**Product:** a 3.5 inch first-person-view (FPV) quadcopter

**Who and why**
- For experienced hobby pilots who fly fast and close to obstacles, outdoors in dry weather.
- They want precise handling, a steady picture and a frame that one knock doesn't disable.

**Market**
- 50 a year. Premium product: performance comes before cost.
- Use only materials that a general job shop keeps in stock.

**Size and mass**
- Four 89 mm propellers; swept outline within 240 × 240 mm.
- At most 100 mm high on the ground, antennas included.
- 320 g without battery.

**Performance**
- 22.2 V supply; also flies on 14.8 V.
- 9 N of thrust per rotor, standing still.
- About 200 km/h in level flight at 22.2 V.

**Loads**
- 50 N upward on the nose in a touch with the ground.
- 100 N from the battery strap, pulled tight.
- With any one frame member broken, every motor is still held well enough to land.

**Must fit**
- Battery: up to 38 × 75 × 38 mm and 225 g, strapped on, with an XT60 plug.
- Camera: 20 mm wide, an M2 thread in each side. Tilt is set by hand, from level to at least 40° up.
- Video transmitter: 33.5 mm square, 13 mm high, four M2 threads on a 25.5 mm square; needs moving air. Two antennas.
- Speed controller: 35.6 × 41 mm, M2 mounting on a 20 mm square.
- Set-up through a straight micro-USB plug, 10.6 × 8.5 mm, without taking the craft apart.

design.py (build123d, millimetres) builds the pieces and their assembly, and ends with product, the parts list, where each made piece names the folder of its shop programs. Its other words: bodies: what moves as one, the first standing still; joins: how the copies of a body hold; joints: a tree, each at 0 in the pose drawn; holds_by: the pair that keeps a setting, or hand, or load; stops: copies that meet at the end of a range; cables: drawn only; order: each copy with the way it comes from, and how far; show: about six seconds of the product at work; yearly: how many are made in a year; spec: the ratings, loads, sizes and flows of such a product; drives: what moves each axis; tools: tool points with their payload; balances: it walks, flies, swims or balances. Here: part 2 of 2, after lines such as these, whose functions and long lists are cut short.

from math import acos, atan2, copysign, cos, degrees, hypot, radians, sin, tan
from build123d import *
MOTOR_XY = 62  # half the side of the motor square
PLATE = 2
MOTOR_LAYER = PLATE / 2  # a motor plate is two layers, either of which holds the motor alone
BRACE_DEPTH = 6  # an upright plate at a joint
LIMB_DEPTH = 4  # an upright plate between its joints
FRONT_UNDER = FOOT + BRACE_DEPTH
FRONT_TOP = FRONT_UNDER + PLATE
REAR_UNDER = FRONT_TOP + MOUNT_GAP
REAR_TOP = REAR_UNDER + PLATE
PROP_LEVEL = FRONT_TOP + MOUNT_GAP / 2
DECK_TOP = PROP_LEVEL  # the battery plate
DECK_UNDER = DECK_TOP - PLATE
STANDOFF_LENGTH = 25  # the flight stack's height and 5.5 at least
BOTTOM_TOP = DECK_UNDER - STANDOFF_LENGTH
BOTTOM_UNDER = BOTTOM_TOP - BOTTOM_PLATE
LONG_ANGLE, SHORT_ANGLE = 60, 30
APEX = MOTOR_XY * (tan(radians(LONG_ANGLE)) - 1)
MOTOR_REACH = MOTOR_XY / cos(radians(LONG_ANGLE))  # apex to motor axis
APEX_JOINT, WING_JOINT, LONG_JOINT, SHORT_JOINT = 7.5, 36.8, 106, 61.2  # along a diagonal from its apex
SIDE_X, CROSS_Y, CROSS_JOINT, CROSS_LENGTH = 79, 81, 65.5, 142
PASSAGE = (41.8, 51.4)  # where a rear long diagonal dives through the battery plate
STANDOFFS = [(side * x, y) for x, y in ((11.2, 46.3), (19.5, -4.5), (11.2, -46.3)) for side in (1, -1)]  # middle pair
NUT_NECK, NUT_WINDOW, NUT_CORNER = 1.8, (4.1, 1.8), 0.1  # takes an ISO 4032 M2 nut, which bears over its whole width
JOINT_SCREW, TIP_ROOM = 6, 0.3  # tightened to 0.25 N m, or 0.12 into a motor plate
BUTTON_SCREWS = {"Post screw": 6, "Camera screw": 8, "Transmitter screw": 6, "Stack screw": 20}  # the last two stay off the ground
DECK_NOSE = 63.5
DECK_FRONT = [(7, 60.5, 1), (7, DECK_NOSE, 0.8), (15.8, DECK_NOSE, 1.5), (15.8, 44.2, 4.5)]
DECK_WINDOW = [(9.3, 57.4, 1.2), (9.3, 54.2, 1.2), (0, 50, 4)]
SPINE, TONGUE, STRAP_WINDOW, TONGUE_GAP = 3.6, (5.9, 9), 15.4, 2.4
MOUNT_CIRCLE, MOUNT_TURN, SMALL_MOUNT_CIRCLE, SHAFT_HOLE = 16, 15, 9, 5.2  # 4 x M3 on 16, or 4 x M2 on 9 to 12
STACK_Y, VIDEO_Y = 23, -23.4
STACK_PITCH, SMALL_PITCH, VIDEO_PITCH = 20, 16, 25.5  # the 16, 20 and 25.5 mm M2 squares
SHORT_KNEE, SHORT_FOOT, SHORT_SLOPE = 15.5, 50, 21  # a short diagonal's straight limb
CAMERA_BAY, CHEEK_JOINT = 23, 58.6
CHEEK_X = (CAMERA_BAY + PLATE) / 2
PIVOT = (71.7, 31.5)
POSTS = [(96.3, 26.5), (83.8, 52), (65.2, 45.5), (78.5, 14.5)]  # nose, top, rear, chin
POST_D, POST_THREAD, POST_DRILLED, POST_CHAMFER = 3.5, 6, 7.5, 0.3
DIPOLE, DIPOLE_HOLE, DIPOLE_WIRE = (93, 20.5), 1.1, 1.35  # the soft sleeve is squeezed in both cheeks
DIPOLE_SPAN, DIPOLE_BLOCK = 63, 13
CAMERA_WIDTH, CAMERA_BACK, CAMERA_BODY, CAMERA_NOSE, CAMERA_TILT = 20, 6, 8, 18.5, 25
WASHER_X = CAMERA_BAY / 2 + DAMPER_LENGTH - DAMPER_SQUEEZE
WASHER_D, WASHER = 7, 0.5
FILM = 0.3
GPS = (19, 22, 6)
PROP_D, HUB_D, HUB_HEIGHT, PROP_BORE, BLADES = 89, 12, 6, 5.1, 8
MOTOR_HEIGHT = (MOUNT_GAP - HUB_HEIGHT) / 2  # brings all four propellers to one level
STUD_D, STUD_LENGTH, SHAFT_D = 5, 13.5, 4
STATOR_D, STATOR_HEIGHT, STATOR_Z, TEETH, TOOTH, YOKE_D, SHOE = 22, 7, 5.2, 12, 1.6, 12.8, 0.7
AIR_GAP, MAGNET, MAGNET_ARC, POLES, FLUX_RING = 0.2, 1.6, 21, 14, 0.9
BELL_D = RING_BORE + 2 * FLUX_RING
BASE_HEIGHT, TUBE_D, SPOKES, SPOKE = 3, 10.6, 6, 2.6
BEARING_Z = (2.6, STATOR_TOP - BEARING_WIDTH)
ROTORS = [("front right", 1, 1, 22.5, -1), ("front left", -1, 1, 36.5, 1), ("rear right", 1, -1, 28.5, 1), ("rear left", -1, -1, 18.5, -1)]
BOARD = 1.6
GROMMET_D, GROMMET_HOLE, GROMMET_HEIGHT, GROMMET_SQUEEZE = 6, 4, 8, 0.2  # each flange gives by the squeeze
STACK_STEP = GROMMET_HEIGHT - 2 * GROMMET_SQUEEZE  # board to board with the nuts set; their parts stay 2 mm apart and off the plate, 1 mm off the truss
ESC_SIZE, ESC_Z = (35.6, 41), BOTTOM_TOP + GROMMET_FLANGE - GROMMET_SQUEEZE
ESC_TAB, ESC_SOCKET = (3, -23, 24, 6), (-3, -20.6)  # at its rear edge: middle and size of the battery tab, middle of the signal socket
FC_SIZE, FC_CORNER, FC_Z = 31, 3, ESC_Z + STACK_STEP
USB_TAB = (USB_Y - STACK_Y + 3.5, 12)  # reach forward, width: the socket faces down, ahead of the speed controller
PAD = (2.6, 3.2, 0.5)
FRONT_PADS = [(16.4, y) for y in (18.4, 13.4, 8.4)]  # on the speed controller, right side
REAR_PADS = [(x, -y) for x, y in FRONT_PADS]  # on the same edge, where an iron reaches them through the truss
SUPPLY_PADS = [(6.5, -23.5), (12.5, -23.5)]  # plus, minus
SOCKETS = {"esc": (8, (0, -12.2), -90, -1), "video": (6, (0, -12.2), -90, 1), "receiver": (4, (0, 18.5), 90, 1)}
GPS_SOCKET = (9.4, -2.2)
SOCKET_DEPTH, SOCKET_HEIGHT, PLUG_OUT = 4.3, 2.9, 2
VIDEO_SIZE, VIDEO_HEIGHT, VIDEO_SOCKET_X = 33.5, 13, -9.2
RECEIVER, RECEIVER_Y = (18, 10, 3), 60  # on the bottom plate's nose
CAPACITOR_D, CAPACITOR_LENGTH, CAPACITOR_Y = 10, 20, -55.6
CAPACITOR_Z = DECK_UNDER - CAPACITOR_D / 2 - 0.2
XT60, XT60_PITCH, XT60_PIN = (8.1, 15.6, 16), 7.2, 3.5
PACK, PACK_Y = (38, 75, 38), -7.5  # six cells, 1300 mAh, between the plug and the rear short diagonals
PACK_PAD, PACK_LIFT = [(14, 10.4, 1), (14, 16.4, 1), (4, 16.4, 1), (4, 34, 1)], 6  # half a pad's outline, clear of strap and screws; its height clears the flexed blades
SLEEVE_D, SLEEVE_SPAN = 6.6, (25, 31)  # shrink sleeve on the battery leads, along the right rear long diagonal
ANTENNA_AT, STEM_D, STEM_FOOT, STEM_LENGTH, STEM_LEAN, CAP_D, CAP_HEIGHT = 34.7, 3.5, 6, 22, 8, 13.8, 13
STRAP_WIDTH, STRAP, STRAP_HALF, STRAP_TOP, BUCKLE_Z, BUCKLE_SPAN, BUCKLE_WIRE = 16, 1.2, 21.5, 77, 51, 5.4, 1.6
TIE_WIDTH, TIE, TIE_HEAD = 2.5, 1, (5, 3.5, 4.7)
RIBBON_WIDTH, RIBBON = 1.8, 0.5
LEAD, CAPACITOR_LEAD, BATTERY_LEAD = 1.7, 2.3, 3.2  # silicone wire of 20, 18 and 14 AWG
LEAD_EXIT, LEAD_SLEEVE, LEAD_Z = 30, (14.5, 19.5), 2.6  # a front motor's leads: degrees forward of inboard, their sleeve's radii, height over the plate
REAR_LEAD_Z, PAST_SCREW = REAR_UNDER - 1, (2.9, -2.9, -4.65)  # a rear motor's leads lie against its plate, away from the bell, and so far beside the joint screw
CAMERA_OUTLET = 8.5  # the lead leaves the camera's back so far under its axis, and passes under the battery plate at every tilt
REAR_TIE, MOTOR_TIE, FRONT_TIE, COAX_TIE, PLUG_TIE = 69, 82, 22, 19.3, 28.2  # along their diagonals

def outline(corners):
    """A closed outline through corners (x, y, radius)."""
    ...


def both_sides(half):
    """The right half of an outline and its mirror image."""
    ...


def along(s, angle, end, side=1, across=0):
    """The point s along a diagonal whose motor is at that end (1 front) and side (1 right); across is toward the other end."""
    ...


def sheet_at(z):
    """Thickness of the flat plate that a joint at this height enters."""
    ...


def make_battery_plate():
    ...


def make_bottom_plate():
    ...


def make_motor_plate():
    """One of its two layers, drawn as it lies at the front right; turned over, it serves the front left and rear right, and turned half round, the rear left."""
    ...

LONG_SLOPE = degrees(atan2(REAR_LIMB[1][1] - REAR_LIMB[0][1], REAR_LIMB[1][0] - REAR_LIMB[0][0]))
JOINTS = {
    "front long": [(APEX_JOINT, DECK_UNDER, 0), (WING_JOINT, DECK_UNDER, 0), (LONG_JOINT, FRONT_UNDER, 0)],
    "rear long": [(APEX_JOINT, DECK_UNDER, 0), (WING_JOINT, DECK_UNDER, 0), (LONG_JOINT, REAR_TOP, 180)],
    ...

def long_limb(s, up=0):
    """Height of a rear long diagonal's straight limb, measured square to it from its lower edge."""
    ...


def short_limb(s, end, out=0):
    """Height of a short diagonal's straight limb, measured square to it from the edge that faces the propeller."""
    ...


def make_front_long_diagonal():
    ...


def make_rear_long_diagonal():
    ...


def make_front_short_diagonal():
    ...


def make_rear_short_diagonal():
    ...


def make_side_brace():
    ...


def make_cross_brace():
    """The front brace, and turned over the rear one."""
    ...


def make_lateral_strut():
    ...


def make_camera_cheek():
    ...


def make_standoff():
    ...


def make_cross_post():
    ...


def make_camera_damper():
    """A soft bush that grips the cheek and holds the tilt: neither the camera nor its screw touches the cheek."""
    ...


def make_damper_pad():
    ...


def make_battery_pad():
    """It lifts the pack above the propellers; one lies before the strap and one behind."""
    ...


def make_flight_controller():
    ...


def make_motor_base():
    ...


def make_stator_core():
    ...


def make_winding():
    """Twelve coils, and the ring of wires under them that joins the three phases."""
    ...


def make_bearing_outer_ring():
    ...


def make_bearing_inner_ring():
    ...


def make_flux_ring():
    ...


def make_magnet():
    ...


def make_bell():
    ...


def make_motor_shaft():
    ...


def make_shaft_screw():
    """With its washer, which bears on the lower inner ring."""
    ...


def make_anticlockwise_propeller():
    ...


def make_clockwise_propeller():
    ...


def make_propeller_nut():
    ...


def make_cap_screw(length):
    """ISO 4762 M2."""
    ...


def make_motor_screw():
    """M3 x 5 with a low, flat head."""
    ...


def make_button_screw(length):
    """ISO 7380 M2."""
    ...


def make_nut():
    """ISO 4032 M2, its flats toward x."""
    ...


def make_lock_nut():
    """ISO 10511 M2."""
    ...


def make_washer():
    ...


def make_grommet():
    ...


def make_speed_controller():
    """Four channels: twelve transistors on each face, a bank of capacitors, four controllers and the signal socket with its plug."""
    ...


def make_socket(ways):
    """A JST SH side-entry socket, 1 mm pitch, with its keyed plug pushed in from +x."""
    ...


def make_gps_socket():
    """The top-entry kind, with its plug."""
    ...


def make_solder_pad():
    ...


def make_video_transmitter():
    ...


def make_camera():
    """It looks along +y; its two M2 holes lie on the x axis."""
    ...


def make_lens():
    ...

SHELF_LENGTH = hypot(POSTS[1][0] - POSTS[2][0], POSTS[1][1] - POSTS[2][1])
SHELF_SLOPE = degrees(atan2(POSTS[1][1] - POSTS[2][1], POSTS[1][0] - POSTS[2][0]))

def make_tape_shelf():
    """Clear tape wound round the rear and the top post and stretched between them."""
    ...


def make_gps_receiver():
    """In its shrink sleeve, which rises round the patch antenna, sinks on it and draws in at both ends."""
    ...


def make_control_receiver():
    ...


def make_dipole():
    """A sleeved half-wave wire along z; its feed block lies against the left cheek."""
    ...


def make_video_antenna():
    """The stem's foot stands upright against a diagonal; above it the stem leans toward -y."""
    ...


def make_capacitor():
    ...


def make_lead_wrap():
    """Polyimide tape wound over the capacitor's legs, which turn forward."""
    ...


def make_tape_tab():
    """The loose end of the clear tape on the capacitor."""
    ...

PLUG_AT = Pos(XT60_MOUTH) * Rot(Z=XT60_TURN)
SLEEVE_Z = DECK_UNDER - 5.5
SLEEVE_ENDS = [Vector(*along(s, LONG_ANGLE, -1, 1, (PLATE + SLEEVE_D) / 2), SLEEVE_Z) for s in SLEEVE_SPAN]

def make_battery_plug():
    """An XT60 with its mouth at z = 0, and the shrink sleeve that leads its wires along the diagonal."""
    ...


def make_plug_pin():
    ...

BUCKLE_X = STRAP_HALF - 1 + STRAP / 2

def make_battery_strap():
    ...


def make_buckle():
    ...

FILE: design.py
def cable_tie(loop, head, turn):
    """A 2.5 mm tie drawn tight round loop, in the xy plane; its head stands at head and points turn degrees from +y."""
    with BuildPart() as tie:
        with BuildSketch():
            add(outline(loop))
            offset(amount=TIE)
            add(outline(loop), mode=Mode.SUBTRACT)
        extrude(amount=TIE_WIDTH / 2, both=True)
        with BuildSketch(), Locations(Location(head, turn)), Locations((0, TIE_HEAD[1] / 2 + 0.1)):
            RectangleRounded(*TIE_HEAD[:2], 0.7)
        extrude(amount=TIE_HEAD[2] / 2, both=True)
        with Locations(Location(head, turn)), Locations((0, TIE_HEAD[1])):
            Box(1.8, 2 * (TIE_HEAD[1] - TIE), TIE_WIDTH + 0.4, mode=Mode.SUBTRACT)  # the ratchet's mouth
            with Locations((0.4, 1 - TIE_HEAD[1] / 2)):
                Box(TIE, TIE_HEAD[1], TIE_WIDTH)  # the tail, cut short
    return tie.part


def round_limb(bulge, rise=0, height=LIMB_DEPTH + 0.2):
    """A loop round a diagonal's limb, with room for leads so high on its +x face, or on its top."""
    x, y = PLATE / 2, LIMB_DEPTH / 2
    beside = [(x + bulge, -height / 2, 0.8), (x + bulge, height / 2, 0.8)] if bulge else []
    above = [(x + 0.9, y + 0.1, 0.7), (x + 0.9, y + rise, 1.5), (-x - 0.9, y + rise, 1.5), (-x - 0.9, y + 0.1, 0.7)] if rise else []
    return [(-x, y, 0), (-x, -y, 0), (x, -y, 0), *beside, (x, y, 0), *above]


def make_rear_lead_tie():
    return cable_tie(round_limb(LEAD + 0.3, height=3 * LEAD + 0.6), (PLATE / 2 + LEAD + 0.3, 0), -90)


def make_motor_lead_tie():
    """The second tie on a rear motor's leads, with room for them as they begin to fan out."""
    x, y, room, bulge = PLATE / 2, LIMB_DEPTH / 2, 3, LEAD + 1.2
    loop = [(-x, y, 0), (-x, -y, 0), (x, -room, 0.8), (x + bulge, -room, 0.8), (x + bulge, room, 0.8), (x, room, 0.8)]
    return cable_tie(loop, (x + bulge, 0), -90)


def make_front_lead_tie():
    return cable_tie(round_limb(0, 2 * LEAD + 0.2), (-PLATE / 2 - 0.9, LIMB_DEPTH / 2 + 1), 90)


def make_coax_tie():
    return cable_tie(round_limb(1.6), (-PLATE / 2, 0), 90)


ANTENNA_SKEW = (90 - SHORT_SLOPE) / 2  # each of the two crossed ties halves an angle between stem and diagonal


def antenna_tie(skew, over):
    x = LIMB_DEPTH / 2 / cos(radians(skew)) + TIE_WIDTH / 2 * tan(radians(skew))
    stem = STEM_D / 2 / cos(radians(skew)) + TIE_WIDTH / 2 * tan(radians(skew))
    front, back = -PLATE / 2 - over, PLATE / 2 + STEM_D + over
    loop = both_sides([(x, front, 0), (x, PLATE / 2 + 0.4, 0.6), (stem, back, 1.2)])
    return cable_tie(loop, (x, 0), -90)


def make_inner_antenna_tie():
    return antenna_tie(90 - ANTENNA_SKEW, 0)


def make_outer_antenna_tie():
    return antenna_tie(ANTENNA_SKEW, TIE)


def make_plug_tie():
    x, top, r = PLATE / 2, DECK_UNDER - SLEEVE_Z, SLEEVE_D / 2
    loop = [(-x, top, 0), (-x, top - BRACE_DEPTH, 0), (x + r - 1.6, -r, 2), (x + SLEEVE_D, -r, 2.8), (x + SLEEVE_D, r, 2.8), (x, top, 0)]
    return cable_tie(loop, (x + SLEEVE_D - 2.2, r + 0.7), -20)


def make_lead_sleeve():
    """Shrink sleeve over a front motor's three leads, where they leave it; along x."""
    with BuildPart() as sleeve:
        with BuildSketch(Plane.YZ):
            SlotOverall(3 * LEAD + 0.2 + 2 * FILM, LEAD + 0.1 + 2 * FILM)
            SlotOverall(3 * LEAD + 0.2, LEAD + 0.1, mode=Mode.SUBTRACT)
        extrude(amount=LEAD_SLEEVE[1] - LEAD_SLEEVE[0])
    return sleeve.part


def make_capacitor_tie():
    """Down through the rear apex hole and round the capacitor; x is the product's y."""
    r, inner = CAPACITOR_D / 2, -APEX - 0.6
    loop = [(inner, DECK_TOP, 0), (inner, CAPACITOR_Z - r, 5), (CAPACITOR_Y - r, CAPACITOR_Z - r, r - 0.1), (CAPACITOR_Y - r, DECK_TOP, 3)]
    return cable_tie(loop, (CAPACITOR_Y - r + 1, DECK_TOP - 0.4), 20)


def make_window_tie():
    """A ribbon knotted round the bar behind the camera; x is the product's y, z its x."""
    rear, front = DECK_WINDOW[0][1], DECK_FRONT[0][1]
    knot = (rear - 1.6, DECK_TOP + 0.6, 0)
    with BuildPart() as tie:
        with BuildSketch(), Locations(((rear + front) / 2, DECK_TOP - PLATE / 2)):
            RectangleRounded(front - rear + 2 * RIBBON, PLATE + 2 * RIBBON, RIBBON)
            Rectangle(front - rear, PLATE, mode=Mode.SUBTRACT)
        extrude(amount=RIBBON_WIDTH / 2, both=True)
        with Locations(knot):
            Sphere(1.5)
        with BuildSketch(Plane.ZX.offset(DECK_TOP + 0.1)), Locations((0, knot[0])):
            SlotOverall(9, 0.9, rotation=22)  # its two ends
            with Locations((0.7, -2.4)):
                SlotOverall(4.6, 2.3, rotation=105)  # the bow
        extrude(amount=RIBBON)
    return tie.part


# ================================================================ places
SIDES = (1, -1)


def on_edge(origin, heading):
    """Places an upright plate: its x runs along heading, its y is the height."""
    return Pos(*origin) * Rot(Z=heading) * Rot(X=90)


def diagonal(angle, end, side):
    return on_edge(along(0, angle, end, side), degrees(atan2(end * sin(radians(angle)), side * cos(radians(angle)))))


def motor_seat(side, end):
    """The motor's mounting face, z along its shaft, x through a mounting hole."""
    return Pos(side * MOTOR_XY, end * MOTOR_XY, FRONT_TOP if end > 0 else REAR_UNDER) * Rot(Z=side * end * MOUNT_TURN) * Rot(X=90 - 90 * end)


def across_limb(angle, end, side, s, z, slope, toward):
    """Places a tie square to a diagonal's limb; its +x points toward that end of the craft, its +y up."""
    frame = diagonal(angle, end, side) * Pos(s, z) * Rot(Z=slope) * Rot(Y=90)
    return frame if Plane(frame).x_dir.Y * toward > 0 else frame * Rot(Y=180)


UPRIGHTS = {
    "front long": [diagonal(LONG_ANGLE, 1, side) for side in SIDES],
    "rear long": [diagonal(LONG_ANGLE, -1, side) for side in SIDES],
    "front short": [diagonal(SHORT_ANGLE, 1, side) for side in SIDES],
    "rear short": [diagonal(SHORT_ANGLE, -1, side) for side in SIDES],
    "side": [on_edge((side * SIDE_X, 0), 90) for side in SIDES],
    "cross": [on_edge((0, CROSS_Y, FRONT_UNDER), 0), on_edge((0, -CROSS_Y, REAR_TOP), 0) * Rot(X=180)],
    "strut": [on_edge((0, 0), 90 - 90 * side) for side in SIDES],
    "cheek": [on_edge((side * CHEEK_X, 0), 90) for side in SIDES],
}
# every tab joint: kind of plate, its copy, the joint's number on it, the sheet it enters, and a place whose z runs up the screw from the shoulder
TAB_JOINTS = [(kind, copy + 1, k, sheet_at(z), place * Location((s, z), turn) * Rot(X=-90))
              for kind, places in UPRIGHTS.items() for copy, place in enumerate(places) for k, (s, z, turn) in enumerate(JOINTS[kind])]
SEATS = [motor_seat(side, end) for _, side, end, _, _ in ROTORS]
CAMERA_AT = Pos(0, *PIVOT) * Rot(X=CAMERA_TILT)
SHELF_AT = Pos(0, *POSTS[2]) * Rot(X=SHELF_SLOPE)
GPS_AT = SHELF_AT * Pos(0, SHELF_LENGTH / 2 - 2, POST_D / 2 + FILM)
STACK_HOLES = [(x * STACK_PITCH / 2, STACK_Y + y * STACK_PITCH / 2) for x in SIDES for y in SIDES]
VIDEO_HOLES = [(x * VIDEO_PITCH / 2, VIDEO_Y + y * VIDEO_PITCH / 2) for x in SIDES for y in SIDES]
PADS = [(side * x, y) for side in SIDES for x, y in FRONT_PADS + REAR_PADS] + SUPPLY_PADS
ANTENNA_Z = short_limb(ANTENNA_AT, -1, LIMB_DEPTH / 2)
ANTENNAS = [Pos(*along(ANTENNA_AT, SHORT_ANGLE, -1, side, -(PLATE + STEM_D) / 2), ANTENNA_Z) * Rot(Z=-side * SHORT_ANGLE) for side in SIDES]


def lead_exit(side):
    """x runs out along a front motor's leads."""
    return Pos(side * MOTOR_XY, MOTOR_XY, FRONT_TOP + LEAD_Z) * Rot(Z=90 + side * (90 - LEAD_EXIT))


def sideways(side, x, y, z):
    """z points out to that side."""
    return Location((side * x, y, z), (0, side * 90, 0))


def socket_place(name):
    _, (x, y), heading, face = SOCKETS[name]
    return Pos(x, STACK_Y + y, FC_Z + (BOARD if face > 0 else 0)) * Rot(Z=heading) * Rot(X=90 - 90 * face)


def antenna_lashing(side, slope):
    """A tie whose axis rises by slope along a rear short diagonal; its +y points at the stem, its head up."""
    frame = diagonal(SHORT_ANGLE, -1, side) * Pos(ANTENNA_AT, ANTENNA_Z) * Rot(Z=slope)
    plane = Plane(frame)
    aft = plane.z_dir * (1 if plane.z_dir.Y < 0 else -1)
    up = plane.y_dir * (1 if plane.y_dir.Z > 0 else -1)
    return Plane(plane.origin, x_dir=up, z_dir=up.cross(aft)).location


if __name__ == "__main__":
    front_long, rear_long = make_front_long_diagonal(), make_rear_long_diagonal()
    front_short, rear_short = make_front_short_diagonal(), make_rear_short_diagonal()
    side_brace, cross_brace, strut, cheek = make_side_brace(), make_cross_brace(), make_lateral_strut(), make_camera_cheek()
    motor_plate, standoff, post = make_motor_plate(), make_standoff(), make_cross_post()
    damper, damper_pad = make_camera_damper(), make_damper_pad()
    screw, motor_screw = make_cap_screw(JOINT_SCREW), make_motor_screw()
    post_screw, camera_screw, stack_screw = (make_button_screw(BUTTON_SCREWS[name]) for name in ("Post screw", "Camera screw", "Stack screw"))
    nut, lock_nut, washer = make_nut(), make_lock_nut(), make_washer()
    grommet, pad, pin = make_grommet(), make_solder_pad(), make_plug_pin()
    base, core, winding, bell, flux_ring, magnet = make_motor_base(), make_stator_core(), make_winding(), make_bell(), make_flux_ring(), make_magnet()
    outer_ring, inner_ring, shaft, shaft_screw = make_bearing_outer_ring(), make_bearing_inner_ring(), make_motor_shaft(), make_shaft_screw()
    anticlockwise, clockwise, propeller_nut = make_anticlockwise_propeller(), make_clockwise_propeller(), make_propeller_nut()
    antenna, inner_tie, outer_tie = make_video_antenna(), make_inner_antenna_tie(), make_outer_antenna_tie()
    rear_tie, front_tie, coax_tie = make_rear_lead_tie(), make_front_lead_tie(), make_coax_tie()
    hubs = {sense: [Pos(side * MOTOR_XY, end * MOTOR_XY, PROP_LEVEL) * Rot(Z=angle) for _, side, end, angle, way in ROTORS if way == sense] for sense in SIDES}
    corners = [Pos(side * MOTOR_XY, end * MOTOR_XY, (FRONT_UNDER if end > 0 else REAR_UNDER) + PLATE / 2) * Rot(90 - 90 * end, 90 - 90 * side, 0) for _, side, end, _, _ in ROTORS]
    assembly = Compound(children=[
        Pos(0, 0, DECK_UNDER) * make_battery_plate(),  # Battery plate-1
        Pos(0, 0, BOTTOM_UNDER) * make_bottom_plate(),  # Bottom plate-1
        *[Pos(Z=z) * place * motor_plate for place in corners for z in (-MOTOR_LAYER / 2, MOTOR_LAYER / 2)],  # Motor plate
        *[place * front_long for place in UPRIGHTS["front long"]],  # Front long diagonal
        *[place * rear_long for place in UPRIGHTS["rear long"]],  # Rear long diagonal
        *[place * front_short for place in UPRIGHTS["front short"]],  # Front short diagonal
        *[place * rear_short for place in UPRIGHTS["rear short"]],  # Rear short diagonal
        *[place * side_brace for place in UPRIGHTS["side"]],  # Side brace
        *[place * cross_brace for place in UPRIGHTS["cross"]],  # Cross brace
        *[place * strut for place in UPRIGHTS["strut"]],  # Lateral strut
        *[place * cheek for place in UPRIGHTS["cheek"]],  # Camera cheek
        *[place * Pos(Z=sheet) * screw for *_, sheet, place in TAB_JOINTS],  # Joint screw
        *[place * Pos(Z=-NUT_NECK - 1.6) * nut for *_, place in TAB_JOINTS],  # Joint nut
        *[Pos(x, y, BOTTOM_TOP) * standoff for x, y in STANDOFFS],  # Standoff
        *[Pos(x, y, DECK_TOP) * screw for x, y in STANDOFFS],  # Upper standoff screw
        *[Pos(x, y, BOTTOM_UNDER) * Rot(X=180) * screw for x, y in STANDOFFS],  # Lower standoff screw
        *[seat * base for seat in SEATS],  # Motor base
        *[seat * core for seat in SEATS],  # Stator core
        *[seat * winding for seat in SEATS],  # Winding
        *[seat * Pos(Z=z) * outer_ring for seat in SEATS for z in BEARING_Z],  # Bearing outer ring
        *[seat * Pos(Z=z) * inner_ring for seat in SEATS for z in BEARING_Z],  # Bearing inner ring
        *[seat * shaft for seat in SEATS],  # Motor shaft
        *[seat * bell for seat in SEATS],  # Bell
        *[seat * Pos(Z=STATOR_Z - 1) * flux_ring for seat in SEATS],  # Flux ring
        *[seat * Rot(Z=360 / POLES * k) * magnet for seat in SEATS for k in range(POLES)],  # Magnet
        *[seat * Pos(Z=BEARING_Z[0]) * Rot(X=180) * shaft_screw for seat in SEATS],  # Shaft screw
        *[seat * Rot(Z=90 * k) * Pos(MOUNT_CIRCLE / 2, 0, -PLATE) * Rot(X=180) * motor_screw for seat in SEATS for k in range(4)],  # Motor screw
        *[place * anticlockwise for place in hubs[1]],  # Anticlockwise propeller
        *[place * clockwise for place in hubs[-1]],  # Clockwise propeller
        *[seat * Pos(Z=MOTOR_HEIGHT + HUB_HEIGHT) * propeller_nut for seat in SEATS],  # Propeller nut
        *[sideways(1, -CAMERA_BAY / 2, y, z) * post for y, z in POSTS],  # Cross post
        *[sideways(side, CAMERA_BAY / 2 + PLATE, y, z) * post_screw for side in SIDES for y, z in POSTS],  # Post screw
        CAMERA_AT * make_camera(),  # Camera-1
        CAMERA_AT * make_lens(),  # Lens-1
        *[sideways(side, CAMERA_WIDTH / 2, *PIVOT) * damper_pad for side in SIDES],  # Damper pad
        *[sideways(side, CAMERA_BAY / 2, *PIVOT) * damper for side in SIDES],  # Camera damper
        *[sideways(side, WASHER_X, *PIVOT) * washer for side in SIDES],  # Camera washer
        *[sideways(side, WASHER_X + WASHER, *PIVOT) * camera_screw for side in SIDES],  # Camera screw
        SHELF_AT * make_tape_shelf(),  # Tape shelf-1
        GPS_AT * make_gps_receiver(),  # GPS receiver-1
        sideways(1, (DIPOLE_BLOCK - CAMERA_BAY) / 2, *DIPOLE) * make_dipole(),  # Dipole antenna-1
        Pos(0, RECEIVER_Y, BOTTOM_TOP) * make_control_receiver(),  # Control receiver-1
        *[Pos(x, y, BOTTOM_UNDER) * Rot(X=180) * stack_screw for x, y in STACK_HOLES],  # Stack screw
        *[Pos(x, y, BOTTOM_TOP + k * STACK_STEP - GROMMET_SQUEEZE) * grommet for k in range(2) for x, y in STACK_HOLES],  # Grommet
        *[Pos(x, y, BOTTOM_TOP + 2 * STACK_STEP) * lock_nut for x, y in STACK_HOLES],  # Stack nut
        Pos(0, STACK_Y, ESC_Z) * make_speed_controller(),  # Speed controller-1
        *[Pos(x, STACK_Y + y, ESC_Z + BOARD) * pad for x, y in PADS],  # Solder pad
        Pos(0, STACK_Y, FC_Z) * make_flight_controller(),  # Flight controller-1
        socket_place("esc") * make_socket(SOCKETS["esc"][0]),  # Motor signal socket-1
        socket_place("video") * make_socket(SOCKETS["video"][0]),  # Video socket-1
        socket_place("receiver") * make_socket(SOCKETS["receiver"][0]),  # Receiver socket-1
        Pos(GPS_SOCKET[0], STACK_Y + GPS_SOCKET[1], FC_Z + BOARD) * make_gps_socket(),  # GPS socket-1
        Pos(0, VIDEO_Y, BOTTOM_TOP) * make_video_transmitter(),  # Video transmitter-1
        *[Pos(x, y, BOTTOM_UNDER) * Rot(X=180) * post_screw for x, y in VIDEO_HOLES],  # Transmitter screw
        *[place * antenna for place in ANTENNAS],  # Video antenna
        sideways(1, 0, CAPACITOR_Y, CAPACITOR_Z) * make_capacitor(),  # Capacitor-1
        Pos(CAPACITOR_LENGTH / 2, CAPACITOR_Y, CAPACITOR_Z) * make_lead_wrap(),  # Lead wrap-1
        Pos(0, CAPACITOR_Y, CAPACITOR_Z - CAPACITOR_D / 2) * make_tape_tab(),  # Tape tab-1
        PLUG_AT * make_battery_plug(),  # Battery plug-1
        *[PLUG_AT * Pos(0, end * XT60_PITCH / 2) * pin for end in SIDES],  # Plug pin
        *[Pos(0, 0, DECK_TOP) * Rot(Z=turn) * make_battery_pad() for turn in (0, 180)],  # Battery pad
        Pos(0, 0, 0) * make_battery_strap(),  # Battery strap-1
        Pos(BUCKLE_X, 0, BUCKLE_Z) * make_buckle(),  # Buckle-1
        *[across_limb(LONG_ANGLE, -1, side, REAR_TIE, long_limb(REAR_TIE, LIMB_DEPTH / 2), LONG_SLOPE, -1) * rear_tie for side in SIDES],  # Rear lead tie
        *[across_limb(LONG_ANGLE, -1, side, MOTOR_TIE, long_limb(MOTOR_TIE, LIMB_DEPTH / 2), LONG_SLOPE, -1) * make_motor_lead_tie() for side in SIDES],  # Motor lead tie
        *[across_limb(SHORT_ANGLE, 1, side, FRONT_TIE, short_limb(FRONT_TIE, 1, LIMB_DEPTH / 2), -SHORT_SLOPE, 1) * front_tie for side in SIDES],  # Front lead tie
        *[lead_exit(side) * Pos(LEAD_SLEEVE[0], 0) * make_lead_sleeve() for side in SIDES],  # Lead sleeve
        *[across_limb(SHORT_ANGLE, -1, side, COAX_TIE, short_limb(COAX_TIE, -1, LIMB_DEPTH / 2), SHORT_SLOPE, 1) * coax_tie for side in SIDES],  # Coax tie
        *[antenna_lashing(side, SHORT_SLOPE + ANTENNA_SKEW + 90) * inner_tie for side in SIDES],  # Inner antenna tie
        *[antenna_lashing(side, SHORT_SLOPE + ANTENNA_SKEW) * outer_tie for side in SIDES],  # Outer antenna tie
        across_limb(LONG_ANGLE, -1, 1, PLUG_TIE, SLEEVE_Z, 0, 1) * make_plug_tie(),  # Plug tie-1
        on_edge((0, 0), 90) * make_capacitor_tie(),  # Capacitor tie-1
        on_edge((-0.8, 0), 90) * make_window_tie(),  # Window tie-1
    ])

# ================================================================ wiring
def cable(d, colour, points, start=None, end=None, body="frame"):
    """A lead through points; start and end are its directions there, and body carries its first point."""
    points = [Vector(point) for point in points]
    ways = [(b - a).normalized() for a, b in zip(points, points[1:])]
    ways = [Vector(start or ways[0]), *[a + b for a, b in zip(ways, ways[1:])], Vector(end or ways[-1])]
    through = [["frame", list(point), list(way.normalized())] for point, way in zip(points, ways)]
    through[0][0] = body
    return {"d": d, "finish": colour + (" rubber" if d >= LEAD else " plastic"), "through": through}


def spot(place, *point):
    return (place * Pos(*point)).position


PAD_TOP = ESC_Z + BOARD + PAD[2]
VIDEO_COLOURS = ("red", "black", "green", "white", "grey", "orange")  # from pin 1: 12 V, ground, data out, data in, signal ground, control link
SERIAL_COLOURS = ("red", "black", "white", "yellow")  # both receivers, from pin 1: supply, ground, data out, data in
# along the eight-wire harness: its middle, and the step from one wire to the next
HARNESS_TWIST = [((-0.9, 2.7, 13.4), (-0.95, -0.15, 0.05)), ((0, -1, 14.2), (-0.3, -0.75, 0.65)), ((-1.8, -3.3, 12.6), (0.4, -0.65, -0.05))]


def front_motor_lead(side, k):
    """Out between the base's arms, along the top of the short diagonal and down to a side pad."""
    fan, (across, up) = (k - 1) * (LEAD + 0.05), ((-0.9, 0.9), (0, 2.4), (0.9, 0.9))[k]

    def on_motor(r, lift=0):
        return spot(lead_exit(side), r, side * fan, lift)

    def on_limb(s, swing=0, lift=0):
        return *along(s, SHORT_ANGLE, 1, side, across + swing), short_limb(s, 1, -up - lift)

    x, y = FRONT_PADS[(0, 2, 1)[k]]  # the top lead runs furthest
    down = [[(14.4, 50.4, 22.8), (15.2, 45.6, 18)], [(14.4, 50, 25.4), (15.6, 43, 23.6), (17.4, 35.4, 18)], [(16.2, 49.8, 22.9), (17.6, 42.4, 18.4)]][k]
    return cable(LEAD, "black", [on_motor(8.5, 0.6), *map(on_motor, LEAD_SLEEVE), (side * (40 + 0.5 * fan), 71.4 - fan, FRONT_TOP + 3.4), on_limb(34, 0, 0.2), on_limb(FRONT_TIE + 3),
                                 on_limb(FRONT_TIE - 1), *[(side * u, v, w) for u, v, w in down], (side * (x + 0.4), STACK_Y + y, PAD_TOP + 0.3)])


def rear_motor_lead(side, k):
    """Up to the motor plate and round its screw's head, along the inner face of the long diagonal, down through the battery plate and forward to a side pad."""
    fan, up, flank = (k - 1) * (LEAD + 0.05), LIMB_DEPTH / 2 + (k - 1) * LEAD, -(PLATE + LEAD) / 2 - 0.05

    def at(s, across, z):
        return *along(s, LONG_ANGLE, -1, side, across), z

    x, y = REAR_PADS[k]
    down = [[(22.2, 1.2, 20), (20.6, 2.4, 13.4)], [(22.4, 3.6, 19.4), (20.6, 6.6, 13)], [(20.6, 4.8, 21.6), (22, 7.6, 16.4), (19.8, 11.4, 12.4)]][k]
    return cable(LEAD, "black", [at(MOTOR_REACH - 8.5, -fan, REAR_UNDER - STATOR_Z + 2), at(MOTOR_REACH - BELL_D / 2 + 1, (PAST_SCREW[k] - fan) / 2, REAR_LEAD_Z - 0.3),
                                 at(LONG_JOINT, PAST_SCREW[k], REAR_LEAD_Z), at(95, flank - 1.5 * k, 46.6 + 0.8 * k),
                                 at(82, flank - 0.4 * k, long_limb(82, up)), at(REAR_TIE, flank, long_limb(REAR_TIE, up)), at(57 - k, flank - 0.1, long_limb(57 - k, up)),
                                 at(49.8 - 2.1 * k, flank - 0.8, DECK_TOP - 0.4), *[(side * u, v, w) for u, v, w in down], (side * (x + 0.4), STACK_Y + y, PAD_TOP + 0.3)])


def battery_lead(k):
    """Out of the sleeve, under the diagonal and over the flight controller's corner to the battery tab."""
    run = (SLEEVE_ENDS[1] - SLEEVE_ENDS[0]).normalized()
    x, y = SUPPLY_PADS[k]
    start = SLEEVE_ENDS[1] + run.cross(Vector(0, 0, 1)) * BATTERY_LEAD * (0.5 - k)
    bow = [[(19, 15.4, 19.4), (16.4, 10.2, 17.9), (10.8, 5, 17.4)], [(22.2, 15.4, 19.4), (19.6, 9, 17.8), (15.2, 3.8, 16.2)]][k]
    return cable(BATTERY_LEAD, ("red", "black")[k], [start, *bow, (x, STACK_Y + y + 0.4, PAD_TOP + 0.2)], run + Vector(0, 0, -0.4), (-0.2, -0.2, -1))


def capacitor_lead(k):
    """The two lie side by side over the transmitter, under the battery plate's neck, to keep their loop small."""
    x, y = SUPPLY_PADS[k]
    root, top, apart = CAPACITOR_LENGTH / 2, BOTTOM_TOP + VIDEO_HEIGHT + CAPACITOR_LEAD / 2 + 0.1, (k - 0.5) * CAPACITOR_LEAD
    legs = [(root, CAPACITOR_Y, CAPACITOR_Z - apart), (root + 4.6, CAPACITOR_Y + 4.6, CAPACITOR_Z - apart), (root + 5, CAPACITOR_Y + 11, CAPACITOR_Z - apart)]
    return cable(CAPACITOR_LEAD, ("red", "black")[k], [*legs, (12.6 + apart, -38 + apart / 2, top + 2.4 - apart / 2), (4.6 + apart, -29 + apart / 2, top), (3.4 + apart, -20, top),
                                                       (x - 1.6 - 2.4 * k, -10.5, top + 1), (x - 0.5 - 0.8 * k, -4.4, top - 1), (x, STACK_Y + y - 0.8, PAD_TOP + 0.3)], (1, 0, 0), (0, 0.3, -1))


def plug_exit(name, way):
    return spot(socket_place(name), SOCKET_DEPTH / 2 + PLUG_OUT, way - (SOCKETS[name][0] - 1) / 2, SOCKET_HEIGHT / 2)


def motor_signal_wire(k):
    """Pin k + 1 to pin k + 1. One socket hangs under its board and the other stands on top, so the harness takes half a twist."""
    a, way = plug_exit("esc", k), k - (SOCKETS["esc"][0] - 1) / 2
    b = Vector(ESC_SOCKET[0] + way, STACK_Y + ESC_SOCKET[1] - SOCKET_DEPTH / 2 - PLUG_OUT, ESC_Z + BOARD + SOCKET_HEIGHT / 2)
    loop = [Vector(middle) + Vector(step) * way for middle, step in HARNESS_TWIST]
    return cable(0.7, ("red", "black", "yellow", "white", "green", "blue", "orange", "grey")[k], [a, *loop, b], (0, -1, 0), (0, 1, 0))


def video_wire(k):
    x, top, rear = VIDEO_SOCKET_X + 2.5 - k, BOTTOM_TOP + VIDEO_HEIGHT + 0.6, VIDEO_Y - VIDEO_SIZE / 2
    spread = (-5.6, -6.6, -9.4, -10.4, -11.6, -12.6)[k]
    return cable(0.8, VIDEO_COLOURS[5 - k], [plug_exit("video", 5 - k), (-0.6 * k, -5, top + 0.2), (spread, -22, top), (x - 1.6, -33.5, top), (x, rear, top),
                                             (x, rear - 3.4, top - 3), (x, rear + 1, BOTTOM_TOP + 7.5)], (0, -1, 0), (0, 1, 0))


def receiver_wire(k):
    a = plug_exit("receiver", k)
    return cable(0.8, SERIAL_COLOURS[k], [a, (a.X + 1, STACK_Y + USB_TAB[0] + 1, a.Z - 0.2), (a.X * 1.6 + 4, RECEIVER_Y - 3, BOTTOM_TOP + RECEIVER[2])], (0, 1, 0))

def gps_wire(k):
    """Up from its plug, over the diagonal, between the diagonals' ends and up through the front window."""
    x, y, z = GPS_SOCKET[0], STACK_Y + GPS_SOCKET[1] + k - 1.5, 23.8 + 0.95 * (3 - k)
    return cable(0.8, SERIAL_COLOURS[3 - k],
                 [(x, y, FC_Z + BOARD + SOCKET_DEPTH + PLUG_OUT), (6.6 + 0.8 * k, 25.6 + 0.4 * k, 29.6), (8.2 + 0.8 * k, 30.6 - 0.5 * k, 29.6), (10.4, 36 - 0.3 * k, z + 0.6), (7, 42.4, z),
                  (2.2, 44.9, z), (-0.4, 49.4, z), (-5.6 - 0.9 * k, 55.6, DECK_TOP - 1), (-5.2 - 0.9 * k, 56, 39), spot(GPS_AT, -4.4 - 0.9 * k, -GPS[1] / 2, 1.8)], (0, 0.2, 1), (0, 1, 0.5))


def antenna_lead(side):
    def at(s, across, z):
        return *along(s, SHORT_ANGLE, -1, side, across), z

    foot, wide = ANTENNA_Z - STEM_FOOT, 17.5 if side > 0 else 14.2  # the right one passes outside the capacitor's legs
    return cable(1.2, "grey", [at(ANTENNA_AT, -(PLATE + STEM_D) / 2, foot), at(30, -1.2, foot - 4.8), at(24.4, 1.9, foot - 2.6), at(COAX_TIE + 0.6, 1.8, short_limb(COAX_TIE, -1, 2.2)),
                               at(15.2, 2.8, 38.8), (side * 15.1, -49.6, DECK_TOP), (side * wide, -48, 23), (side * (wide + 13.4) / 2, -45.4, BOTTOM_TOP + 7), (side * 13.4, VIDEO_Y - VIDEO_SIZE / 2, BOTTOM_TOP + 4)], (0, 0, -1), (0, 1, 0))


CAMERA_SLACK = [(0, 64.8, 16.6), (-5.6, 58.9, 11.4), (-8.9, 53.3, 12.8), (-6.8, 45.1, 19.7)]  # a bight that gives the lead for the whole tilt
CAMERA_LEAD = [spot(CAMERA_AT, 0, -CAMERA_BACK, -CAMERA_OUTLET), *CAMERA_SLACK, (0, 30, 20.4), (-4, 12, 20.6), (-9.6, 2, 16), (-11, VIDEO_Y + VIDEO_SIZE / 2, BOTTOM_TOP + 10)]
DIPOLE_LEAD = [(-6, RECEIVER_Y + RECEIVER[1] / 2, BOTTOM_TOP + 1.5), (-6, 77, 9.6), (-5.7, 88, 13.4), ((DIPOLE_BLOCK - CAMERA_BAY) / 2, DIPOLE[0] - 0.5, DIPOLE[1] - 1.1)]


# ================================================================ product
def copies(name, count, first=1):
    return [f"{name}-{k}" for k in range(first, first + count)]


def thread(d, pitch, a, b, male=False):
    return {"male": male, "d": d, "pitch": pitch, "from": list(a), "to": list(b)}


def bought(what, material, finish, grams, **more):
    return {"bought": what, "material": material, "finish": finish, "grams": grams, **more}


ALLOY = "aluminium 7075-T6"
LAMINATE = "phenolic laminate"
ELASTOMER = "silicone"
MOTOR = "brushless outrunner motor 2207, 3250 KV, 27 A, shaft 5"
ESC = "four-channel brushless speed controller 65 A, 2 to 6 cells, M2 on 20 mm, with a current limiter on each channel, set to 27 A"
CAMERA = "digital FPV camera, 20 mm, with filter frame"
PLUG = "XT60 battery plug with 14 AWG leads in shrink sleeve, 60 A, 120 A for 10 s"
BATTERY_STRAP = "hook-and-loop battery strap 16 x 220 with buckle"
CABLE_TIE = "cable tie 2.5 x 100, nylon, 80 N"
STEEL_SCREW = {"bought": "ISO4762 M2x6", "finish": "stainless steel"}
SPACER_THREADS = {length: [thread(2, 0.4, (0, 0, 0), (0, 0, POST_THREAD)), thread(2, 0.4, (0, 0, length), (0, 0, length - POST_THREAD))] for length in (STANDOFF_LENGTH, CAMERA_BAY)}
UPRIGHT_NAMES = {"front long": "Front long diagonal", "rear long": "Rear long diagonal", "front short": "Front short diagonal", "rear short": "Rear short diagonal",
                 "side": "Side brace", "cross": "Cross brace", "strut": "Lateral strut", "cheek": "Camera cheek"}
PROPELLERS = ["Clockwise propeller-1", "Anticlockwise propeller-1", "Anticlockwise propeller-2", "Clockwise propeller-2"]
KV, CURRENT_LIMIT, RPM_LIMIT = 3250, 27, 60000  # both limits are set before the propellers go on
PEAK_TORQUE = round(9.55 / KV * CURRENT_LIMIT, 2)  # N m, of which half is taken as lasting
THRUST = 9  # newtons a rotor at the current limit, standing still, an estimate
UP, DOWN = [0, 0, 1], [0, 0, -1]


def stator(k):
    return [f"Motor base-{k}", f"Stator core-{k}", f"Winding-{k}", *copies("Bearing outer ring", 2, 2 * k - 1)]


def rotor(k):
    return [f"Bell-{k}", f"Flux ring-{k}", f"Motor shaft-{k}", f"Shaft screw-{k}", *copies("Bearing inner ring", 2, 2 * k - 1), *copies("Magnet", POLES, POLES * (k - 1) + 1)]


def put(names, way, travel=25):
    return {"put": [names] if isinstance(names, str) else names, "from": list(way), "travel": travel}


def fasten(*wanted):
    """Steps for the tab joints (kind, copies, joint numbers): each nut slides into its window, then its screw goes in."""
    steps = []
    for n, (kind, copy, k, sheet, place) in enumerate(TAB_JOINTS, 1):
        if any(kind == name and copy in which and k in numbers for name, which, numbers in wanted):
            frame = Plane(place)
            outward = 1 if frame.y_dir.dot(frame.origin - Vector(0, copysign(APEX, frame.origin.Y), frame.origin.Z)) >= 0 else -1
            way = frame.y_dir * outward
            from_below = {"put": [f"Joint nut-{n}"], "path": [list(way * 7), [0, 0, -10]]}
            steps += [put(f"Joint nut-{n}", way, 3.5) if sheet == PLATE else from_below, put(f"Joint screw-{n}", frame.z_dir, 8)]
    return steps


def hang(kind, way, *numbers):
    """Steps for a pair of upright plates: each is screwed on before the next comes."""
    return [step for copy in BOTH for step in (put(f"{UPRIGHT_NAMES[kind]}-{copy}", way), *fasten((kind, (copy,), numbers)))]


def swing_in(copy):
    """A rear long diagonal goes up through its passage, motor end first, and is swung level."""
    frame = Plane(UPRIGHTS["rear long"][copy - 1])
    return {"put": [f"Rear long diagonal-{copy}"], "turn": {"at": list(frame.from_local_coords((PASSAGE[1] + 1.2, DECK_TOP - 1))), "axis": list(frame.z_dir), "angle": SWING},
            "path": [list(frame.x_dir * s + frame.y_dir * z) for s, z in SWING_PATH]}


def tied(*names):
    return [{"put": [name], "in_place": "tied"} for name in names]


SWING, SWING_PATH = 84, [(13.1, -43), (-0.5, -25)]
BOTH = (1, 2)
ORDER = [
    {"put": ["Battery plate-1"]},
    swing_in(1), *fasten(("rear long", (1,), (0, 1))),
    swing_in(2), *fasten(("rear long", (2,), (0, 1))),
    *hang("front long", DOWN, 0, 1), *hang("front short", DOWN, 0), *hang("rear short", UP, 0), *hang("strut", DOWN, 0),
    put("Side brace-1", (1, 0, 0)), *fasten(("strut", (1,), (1,))), put("Side brace-2", (-1, 0, 0)), *fasten(("strut", (2,), (1,))),
    {"group": "camera cage", "steps": [
        {"put": ["Camera cheek-2"]},
        put(copies("Cross post", 4), (1, 0, 0)), put(copies("Post screw", 4, 5), (-1, 0, 0), 8),
        put("Camera damper-2", (-1, 0, 0), 8), put("Damper pad-2", (1, 0, 0), 8), put("Dipole antenna-1", (1, 0, 0), 40), put(["Camera-1", "Lens-1"], (1, 0, 0), 30),
        put("Camera washer-2", (-1, 0, 0), 8), put("Camera screw-2", (-1, 0, 0), 10),
        put("Damper pad-1", (1, 0, 0), 8), put("Camera cheek-1", (1, 0, 0)), put(copies("Post screw", 4), (1, 0, 0), 8), put("Camera damper-1", (1, 0, 0), 8),
        put("Camera washer-1", (1, 0, 0), 8), put("Camera screw-1", (1, 0, 0), 10)]},
    {"put": ["@camera cage"], "path": [[0, 0, -PLATE], [0, 50, 0]]}, *fasten(("cheek", BOTH, (0,))),
    put(["Motor plate-1", "Motor plate-3"], UP), put(["Motor plate-2", "Motor plate-4"], UP), *fasten(("front long", BOTH, (2,)), ("front short", BOTH, (1,)), ("side", BOTH, (0,))),
    put(["Motor plate-6", "Motor plate-8"], DOWN), put(["Motor plate-5", "Motor plate-7"], DOWN), *fasten(("rear long", BOTH, (2,)), ("rear short", BOTH, (1,)), ("side", BOTH, (1,))),
    put("Cross brace-1", DOWN), *fasten(("cross", (1,), (0, 1))), put("Cross brace-2", UP), *fasten(("cross", (2,), (0, 1))),
    *[step for k, (_, _, end, _, _) in enumerate(ROTORS, 1) for step in (put(stator(k) + rotor(k), (0, 0, end), 30), put(copies("Motor screw", 4, 4 * k - 3), (0, 0, -end), 8))],
    {"group": "electronics tray", "steps": [
        {"put": ["Bottom plate-1"]},
        put("Video transmitter-1", UP), put(copies("Transmitter screw", 4), DOWN, 8),
        {"group": "speed controller", "steps": [{"put": ["Speed controller-1", *copies("Solder pad", len(PADS))]}, put(copies("Grommet", 4), UP, 8)]},
        {"group": "flight controller", "steps": [{"put": ["Flight controller-1"]}, put(["Video socket-1", "GPS socket-1", "Receiver socket-1"], UP, 8), put("Motor signal socket-1", DOWN, 8),
                                                 put(copies("Grommet", 4, 5), UP, 8)]},
        put("@speed controller", UP), put("@flight controller", UP), put(copies("Stack screw", 4), DOWN, 22), put(copies("Stack nut", 4), UP, 8),
        put("Control receiver-1", UP), put(copies("Standoff", 6), UP), put(copies("Lower standoff screw", 6), DOWN, 8)]},
    # The battery's and the capacitor's leads are soldered on the bench, and their loose ends go in with the tray; the motors' leads are soldered next, from the open sides.
    put("@electronics tray", DOWN, 35), put(copies("Upper standoff screw", 6), UP, 8), *fasten(("cheek", BOTH, (1,))),
    put(copies("Battery pad", 2), UP),
    {"put": ["Battery strap-1", "Buckle-1"], "in_place": "threaded"},
    put(["Battery plug-1", *copies("Plug pin", 2)], (1, 0.3, 0), 20), *tied("Plug tie-1"),
    put("Capacitor-1", (0, -1, -0.3), 20), put("Lead wrap-1", (1, 0, 0), 8), put("Tape tab-1", DOWN, 10), *tied("Capacitor tie-1"),
    {"put": ["Tape shelf-1"], "in_place": "wound"}, put("GPS receiver-1", UP), *tied("Window tie-1"),
    put(copies("Video antenna", 2), UP), *tied(*copies("Inner antenna tie", 2), *copies("Outer antenna tie", 2)),
    {"put": copies("Lead sleeve", 2), "in_place": "threaded"}, *tied(*copies("Coax tie", 2), *copies("Front lead tie", 2), *copies("Rear lead tie", 2), *copies("Motor lead tie", 2)),
    *[step for k, (_, _, end, _, _) in enumerate(ROTORS, 1) for step in (put(PROPELLERS[k - 1], (0, 0, end), 16), put(f"Propeller nut-{k}", (0, 0, end), 10))],
]

# The camera's back meets the battery plate's front edge: the upper corner as it looks up, the lower as it looks down.
NOSE_GAP = PIVOT[0] - DECK_NOSE
TILT_RANGE = [degrees(atan2(PIVOT[1] - z, NOSE_GAP) + way * acos(CAMERA_BACK / hypot(NOSE_GAP, PIVOT[1] - z))) - CAMERA_TILT for z, way in ((DECK_UNDER, -1), (DECK_TOP, 1))]

product = {
    "name": "Quadruple-tetrahedron FPV quadcopter",
    "yearly": 50,
    "pieces": {
        **{name: {"folder": name.lower().replace(" ", "_"), "material": ALLOY, "finish": "black anodised"} for name in ("Battery plate", "Motor plate", *UPRIGHT_NAMES.values())},
        "Bottom plate": {"folder": "bottom_plate", "material": LAMINATE, "finish": "#2b2b28 plastic"},
        "Standoff": {"folder": "standoff", "material": ALLOY, "finish": "black anodised", "threads": SPACER_THREADS[STANDOFF_LENGTH]},
        "Cross post": {"folder": "cross_post", "material": ALLOY, "finish": "dark grey anodised", "threads": SPACER_THREADS[CAMERA_BAY]},
        "Camera damper": {"folder": "camera_damper", "material": ELASTOMER, "finish": "black rubber"},
        "Damper pad": {"folder": "damper_pad", "material": ELASTOMER, "finish": "black rubber"},
        "Battery pad": {"folder": "battery_pad", "material": ELASTOMER, "finish": "black rubber"},
        "Flight controller": {"folder": "flight_controller", "material": "FR4", "finish": "black plastic"},
        **{name: STEEL_SCREW for name in ("Joint screw", "Upper standoff screw", "Lower standoff screw")},
        "Joint nut": {"bought": "ISO4032 M2", "finish": "stainless steel"},
        "Stack nut": {"bought": "ISO10511 M2", "finish": "blackened steel"},
        **{name: bought(f"button head socket screw M2 x {length} with thread-locking patch", "stainless steel", "stainless steel", round(0.06 + 0.019 * length, 2), threads=[thread(2, 0.4, (0, 0, 0), (0, 0, -length), True)])
           for name, length in BUTTON_SCREWS.items()},
        "Camera washer": bought("large washer M2, 2.2 x 7 x 0.5", "stainless steel", "stainless steel", 0.14),
        "Motor screw": bought("low flat head socket screw M3 x 5", "steel", "blackened steel", 0.46, threads=[thread(3, 0.5, (0, 0, 0), (0, 0, -5), True)]),
        "Motor base": bought(MOTOR, "aluminium 7075", "dark grey anodised", 2, threads=[
            thread(3, 0.5, (x, y, 0), (x, y, BASE_HEIGHT)) for x, y in ((MOUNT_CIRCLE / 2, 0), (0, MOUNT_CIRCLE / 2), (-MOUNT_CIRCLE / 2, 0), (0, -MOUNT_CIRCLE / 2))]),
        "Stator core": bought(MOTOR, "electrical steel", "#8fbf4a paint", 8),
        "Winding": bought(MOTOR, "copper", "copper", 8),  # with its three leads
        "Bearing outer ring": bought(MOTOR, "bearing steel", "steel", 0.7),
        "Bearing inner ring": bought(MOTOR, "bearing steel", "steel", 0.3),
        "Motor shaft": bought(MOTOR, "titanium", "stainless steel", 1.7, threads=[thread(STUD_D, 0.8, (0, 0, MOTOR_HEIGHT), (0, 0, MOTOR_HEIGHT + STUD_LENGTH), True)]),
        "Bell": bought(MOTOR, "aluminium 7075", "#77726a paint", 2.2),
        "Flux ring": bought(MOTOR, "steel", "#55524c paint", 5.2),
        "Magnet": bought(MOTOR, "neodymium N52H", "nickel", 0.4),
        "Shaft screw": bought(MOTOR, "steel", "stainless steel", 0.3),
        "Anticlockwise propeller": bought("propeller 89 mm, glass-filled nylon, 8 blades, bore 5, anticlockwise, from a spin-tested batch", "PA6", "black plastic", 4.1),
        "Clockwise propeller": bought("propeller 89 mm, glass-filled nylon, 8 blades, bore 5, clockwise, from a spin-tested batch", "PA6", "black plastic", 4.1),
        "Propeller nut": bought("flanged nylon-insert lock nut M5", "steel", "#d8b692 paint", 1.8,
                                threads=[thread(STUD_D, 0.8, (0, 0, 0), (0, 0, 6.3))]),
        "Camera": bought(CAMERA, "aluminium", "dark grey anodised", 14, threads=[
            thread(2, 0.4, (side * CAMERA_WIDTH / 2, 0, 0), (side * (CAMERA_WIDTH / 2 - 4.5), 0, 0)) for side in SIDES]),
        "Lens": bought(CAMERA, "glass", "black plastic", 1),
        "Video transmitter": bought("digital video transmitter 7.4 to 26.4 V, 10 W, M2 on 25.5 mm", "aluminium", "black anodised", 18, threads=[
            thread(2, 0.4, (x, y - VIDEO_Y, 0), (x, y - VIDEO_Y, 6)) for x, y in VIDEO_HOLES]),
        "Video antenna": bought("5.8 GHz video antenna with coaxial lead", "ABS", "#4a4844 plastic", 3.5),
        "Speed controller": bought(ESC, "FR4", "black plastic", 14),
        "Solder pad": bought(ESC, "tin", "brass", 0.03),
        "Grommet": bought("silicone stack grommet M2 x 8 for a 4 mm hole", "silicone", "#d2452c rubber", 0.18),
        "Motor signal socket": bought("JST SH socket and plug, 8 ways, 1 A", "PA6", "white plastic", 0.4),
        "Video socket": bought("JST SH socket and plug, 6 ways, 1 A", "PA6", "white plastic", 0.3),
        "Receiver socket": bought("JST SH socket and plug, 4 ways, 1 A", "PA6", "white plastic", 0.2),
        "GPS socket": bought("JST SH top-entry socket and plug, 4 ways, 1 A", "PA6", "white plastic", 0.2),
        "GPS receiver": bought("satellite position receiver 5 V 0.25 W in shrink sleeve", "FR4", "#f2dc2a plastic", 5),
        "Tape shelf": bought("clear adhesive tape 22 mm", "PET", "clear", 0.3, flexible=True),
        "Control receiver": bought("2.4 GHz control receiver 5 V 0.5 W in shrink sleeve", "FR4", "black plastic", 1),
        "Dipole antenna": bought("2.4 GHz dipole antenna in silicone sleeve, with coaxial lead", "silicone", "black rubber", 0.8),
        "Capacitor": bought("low-impedance electrolytic capacitor 470 uF 35 V, 10 x 20", "aluminium", "#2c2a22 plastic", 2.6),
        "Lead wrap": bought("polyimide adhesive tape 5 mm", "PET", "#e0a638 plastic", 0.3),
        "Lead sleeve": bought("shrink sleeve 6 mm, 2 to 1", "PE", "#b9b7ae plastic", 0.03, flexible=True),
        "Tape tab": bought("clear adhesive tape 10 mm", "PET", "clear", 0.05, flexible=True),
        "Battery plug": bought(PLUG, "PA6", "black plastic", 7),
        "Plug pin": bought(PLUG, "brass", "brass", 0.5),
        "Battery strap": bought(BATTERY_STRAP, "fabric", "#34332e rubber", 4.5),
        "Buckle": bought(BATTERY_STRAP, "steel", "brass", 0.8),
        **{name: bought(CABLE_TIE, "PA6", "black plastic", 0.12, flexible=True)
           for name in ("Rear lead tie", "Motor lead tie", "Front lead tie", "Coax tie", "Inner antenna tie", "Outer antenna tie", "Plug tie")},
        "Capacitor tie": bought(CABLE_TIE, "PA6", "white plastic", 0.2, flexible=True),
        "Window tie": bought("nylon lacing ribbon 1.8 x 0.5", "PA6", "white plastic", 0.05, flexible=True),
    },
    "bodies": {
        "frame": ["Battery plate-1"],
        **{f"{name} rotor": [*rotor(k), PROPELLERS[k - 1], f"Propeller nut-{k}"] for k, (name, *_) in enumerate(ROTORS, 1)},
        "camera": ["Camera-1", "Lens-1", *copies("Camera screw", 2), *copies("Camera washer", 2)],
    },
    "joins": [
        *[[f"{name} socket-1", "Flight controller-1", "solder"] for name in ("Motor signal", "Video", "Receiver", "GPS")],
        *[[pad, "Speed controller-1", "solder"] for pad in copies("Solder pad", len(PADS))],
        ["Battery strap-1", "Battery plate-1", "tie"],  # woven through the slots
        *[[pad, "Battery plate-1", "glue"] for pad in copies("Battery pad", 2)],
        *[[held, f"Camera cheek-{k}", "press"] for k in BOTH for held in ("Dipole antenna-1", f"Camera damper-{k}")],
        ["Control receiver-1", "Bottom plate-1", "glue"], ["GPS receiver-1", "Tape shelf-1", "glue"],
        ["Tape shelf-1", "Cross post-2", "glue"], ["Tape shelf-1", "Cross post-3", "glue"],
        ["Lead wrap-1", "Capacitor-1", "glue"], ["Tape tab-1", "Capacitor-1", "glue"],
        ["Capacitor tie-1", "Capacitor-1", "tie"], ["Capacitor tie-1", "Battery plate-1", "tie"], ["Window tie-1", "Battery plate-1", "tie"],
        ["Plug tie-1", "Battery plug-1", "tie"], ["Plug tie-1", "Rear long diagonal-1", "tie"],
        *[[f"{tie} tie-{k}", f"{held}-{k}", "tie"] for k in BOTH for tie, held in (
            ("Rear lead", "Rear long diagonal"), ("Motor lead", "Rear long diagonal"), ("Front lead", "Front short diagonal"), ("Coax", "Rear short diagonal"), ("Inner antenna", "Rear short diagonal"),
            ("Outer antenna", "Rear short diagonal"), ("Inner antenna", "Video antenna"), ("Outer antenna", "Video antenna"))],
    ],
    "joints": [
        *[{"name": name, "type": "hinge", "on": "frame", "moves": f"{name} rotor", "at": [side * MOTOR_XY, end * MOTOR_XY, PROP_LEVEL], "axis": [0, 0, sense]}
          for name, side, end, _, sense in ROTORS],
        {"name": "camera tilt", "type": "hinge", "on": "frame", "moves": "camera", "at": [0, *PIVOT], "axis": [1, 0, 0], "range": TILT_RANGE, "holds_by": ["Camera damper-1", "Camera washer-1"]},
    ],
    "stops": [{"joint": "camera tilt", "at": angle, "between": ["Camera-1", "Battery plate-1"]} for angle in TILT_RANGE],
    "drives": [{"joint": name, "by": [f"Stator core-{k}", f"Flux ring-{k}"], "rated": PEAK_TORQUE / 2, "peak": PEAK_TORQUE, "speed": RPM_LIMIT * 6, "brake": False}
               for k, (name, *_) in enumerate(ROTORS, 1)],
    "tools": [{"on": "Battery plate-1", "at": [0, PACK_Y, DECK_TOP + PACK_LIFT + PACK[2] / 2], "payload_kg": 0.225}],  # the six-cell pack under the strap, on its pads
    "balances": True,
    # Battery rail: a strapped-on 4 to 6 cell pack, 14.8 to 22.2 V (25.2 V charged), 110 A at peak -> XT60 -> two 14 AWG leads -> speed controller's tab.
    # Spikes: the capacitor bridges that tab on 18 AWG leads; on the flight controller a 26 V suppressor diode guards two step-downs rated for 36 V.
    # Motors: each from one 65 A channel through three 20 AWG leads. No encoders (the idle phase gives the position), no brakes but the bridges.
    # Limits: on six cells these propellers would draw over 60 A, so each channel cuts its duty at 27 A in the winding: 0.08 N m, and 9 N near 34,000 rpm standing still.
    #   The propellers unload in fast flight; there the flight controller, which reads each rotor's speed from its channel, holds them to 60,000 rpm.
    #   Within 10 s of full throttle it also cuts the total to 60 A, until the plug has cooled.
    # Eight-wire harness between speed and flight controller, from pin 1 at both ends: battery rail (1 A), ground, current sense, telemetry and four throttle signals.
    # 12 V rail, 0.85 A: flight controller's step-down -> six-wire harness -> video transmitter -> coaxial leads to the camera and to both antennas.
    # 5 V rail, 0.5 A: flight controller's step-down -> diode -> 4.5 V rail -> four wires to the control receiver (coaxial lead to the dipole), four to the position receiver.
    # 3.3 V rail, 0.15 A: 4.5 V rail -> linear regulator -> processor, inertial sensor and log memory, all on the flight controller.
    # USB, for set-up on the bench: socket -> suppressor array on both data lines and VBUS -> processor, and through a second diode to the 4.5 V rail; it can't feed the battery rail.
    # Heat: the transmitter's aluminium case and the speed controller lie in the open airstream.
    # Cells: the pack is charged off the craft; the flight controller reads its voltage and current and warns the pilot.
    # Stop: disarming by radio, or loss of the link, ends the throttle signals; pulling the XT60 isolates. There is no switch and no fuse.
    "cables": [
        *[lead(side, k) for lead in (front_motor_lead, rear_motor_lead) for side in SIDES for k in range(3)],
        *[lead(k) for lead in (battery_lead, capacitor_lead) for k in range(2)],
        *[motor_signal_wire(k) for k in range(8)],
        *[video_wire(k) for k in range(6)],
        *[wire(k) for wire in (receiver_wire, gps_wire) for k in range(4)],
        *[antenna_lead(side) for side in SIDES],
        cable(2, "black", CAMERA_LEAD, Plane(CAMERA_AT).y_dir * -1, body="camera"),
        cable(1.1, "black", DIPOLE_LEAD, (0, 1, 0)),
    ],
    "order": ORDER,
    "show": [
        {"move": {"camera tilt": 20}, "seconds": 0.8},
        {"move": {"camera tilt": -20}, "seconds": 0.8},
        {"move": {"camera tilt": 0, **{name: 360 for name, *_ in ROTORS}}, "seconds": 1.4},
        {"move": {name: 2520 for name, *_ in ROTORS}, "seconds": 3, "steady": True},
    ],
    "spec": {"grams": 320, "volts": 22.2, "size": [2 * MOTOR_XY + PROP_D, 2 * MOTOR_XY + PROP_D, None],
             "loads": [{"on": plate, "newtons": THRUST, "way": UP} for plate in copies("Motor plate", 8)[::2]]  # all on one layer
                      + [{"on": "Cross post-1", "newtons": 50, "way": UP},  # a touch on the nose
                         {"on": "Battery plate-1", "newtons": 100, "way": UP, "at": [sum(TONGUE) / 2, (TONGUE_GAP + STRAP_WIDTH) / 4, DECK_UNDER]}]},  # the strap, pulled tight
}
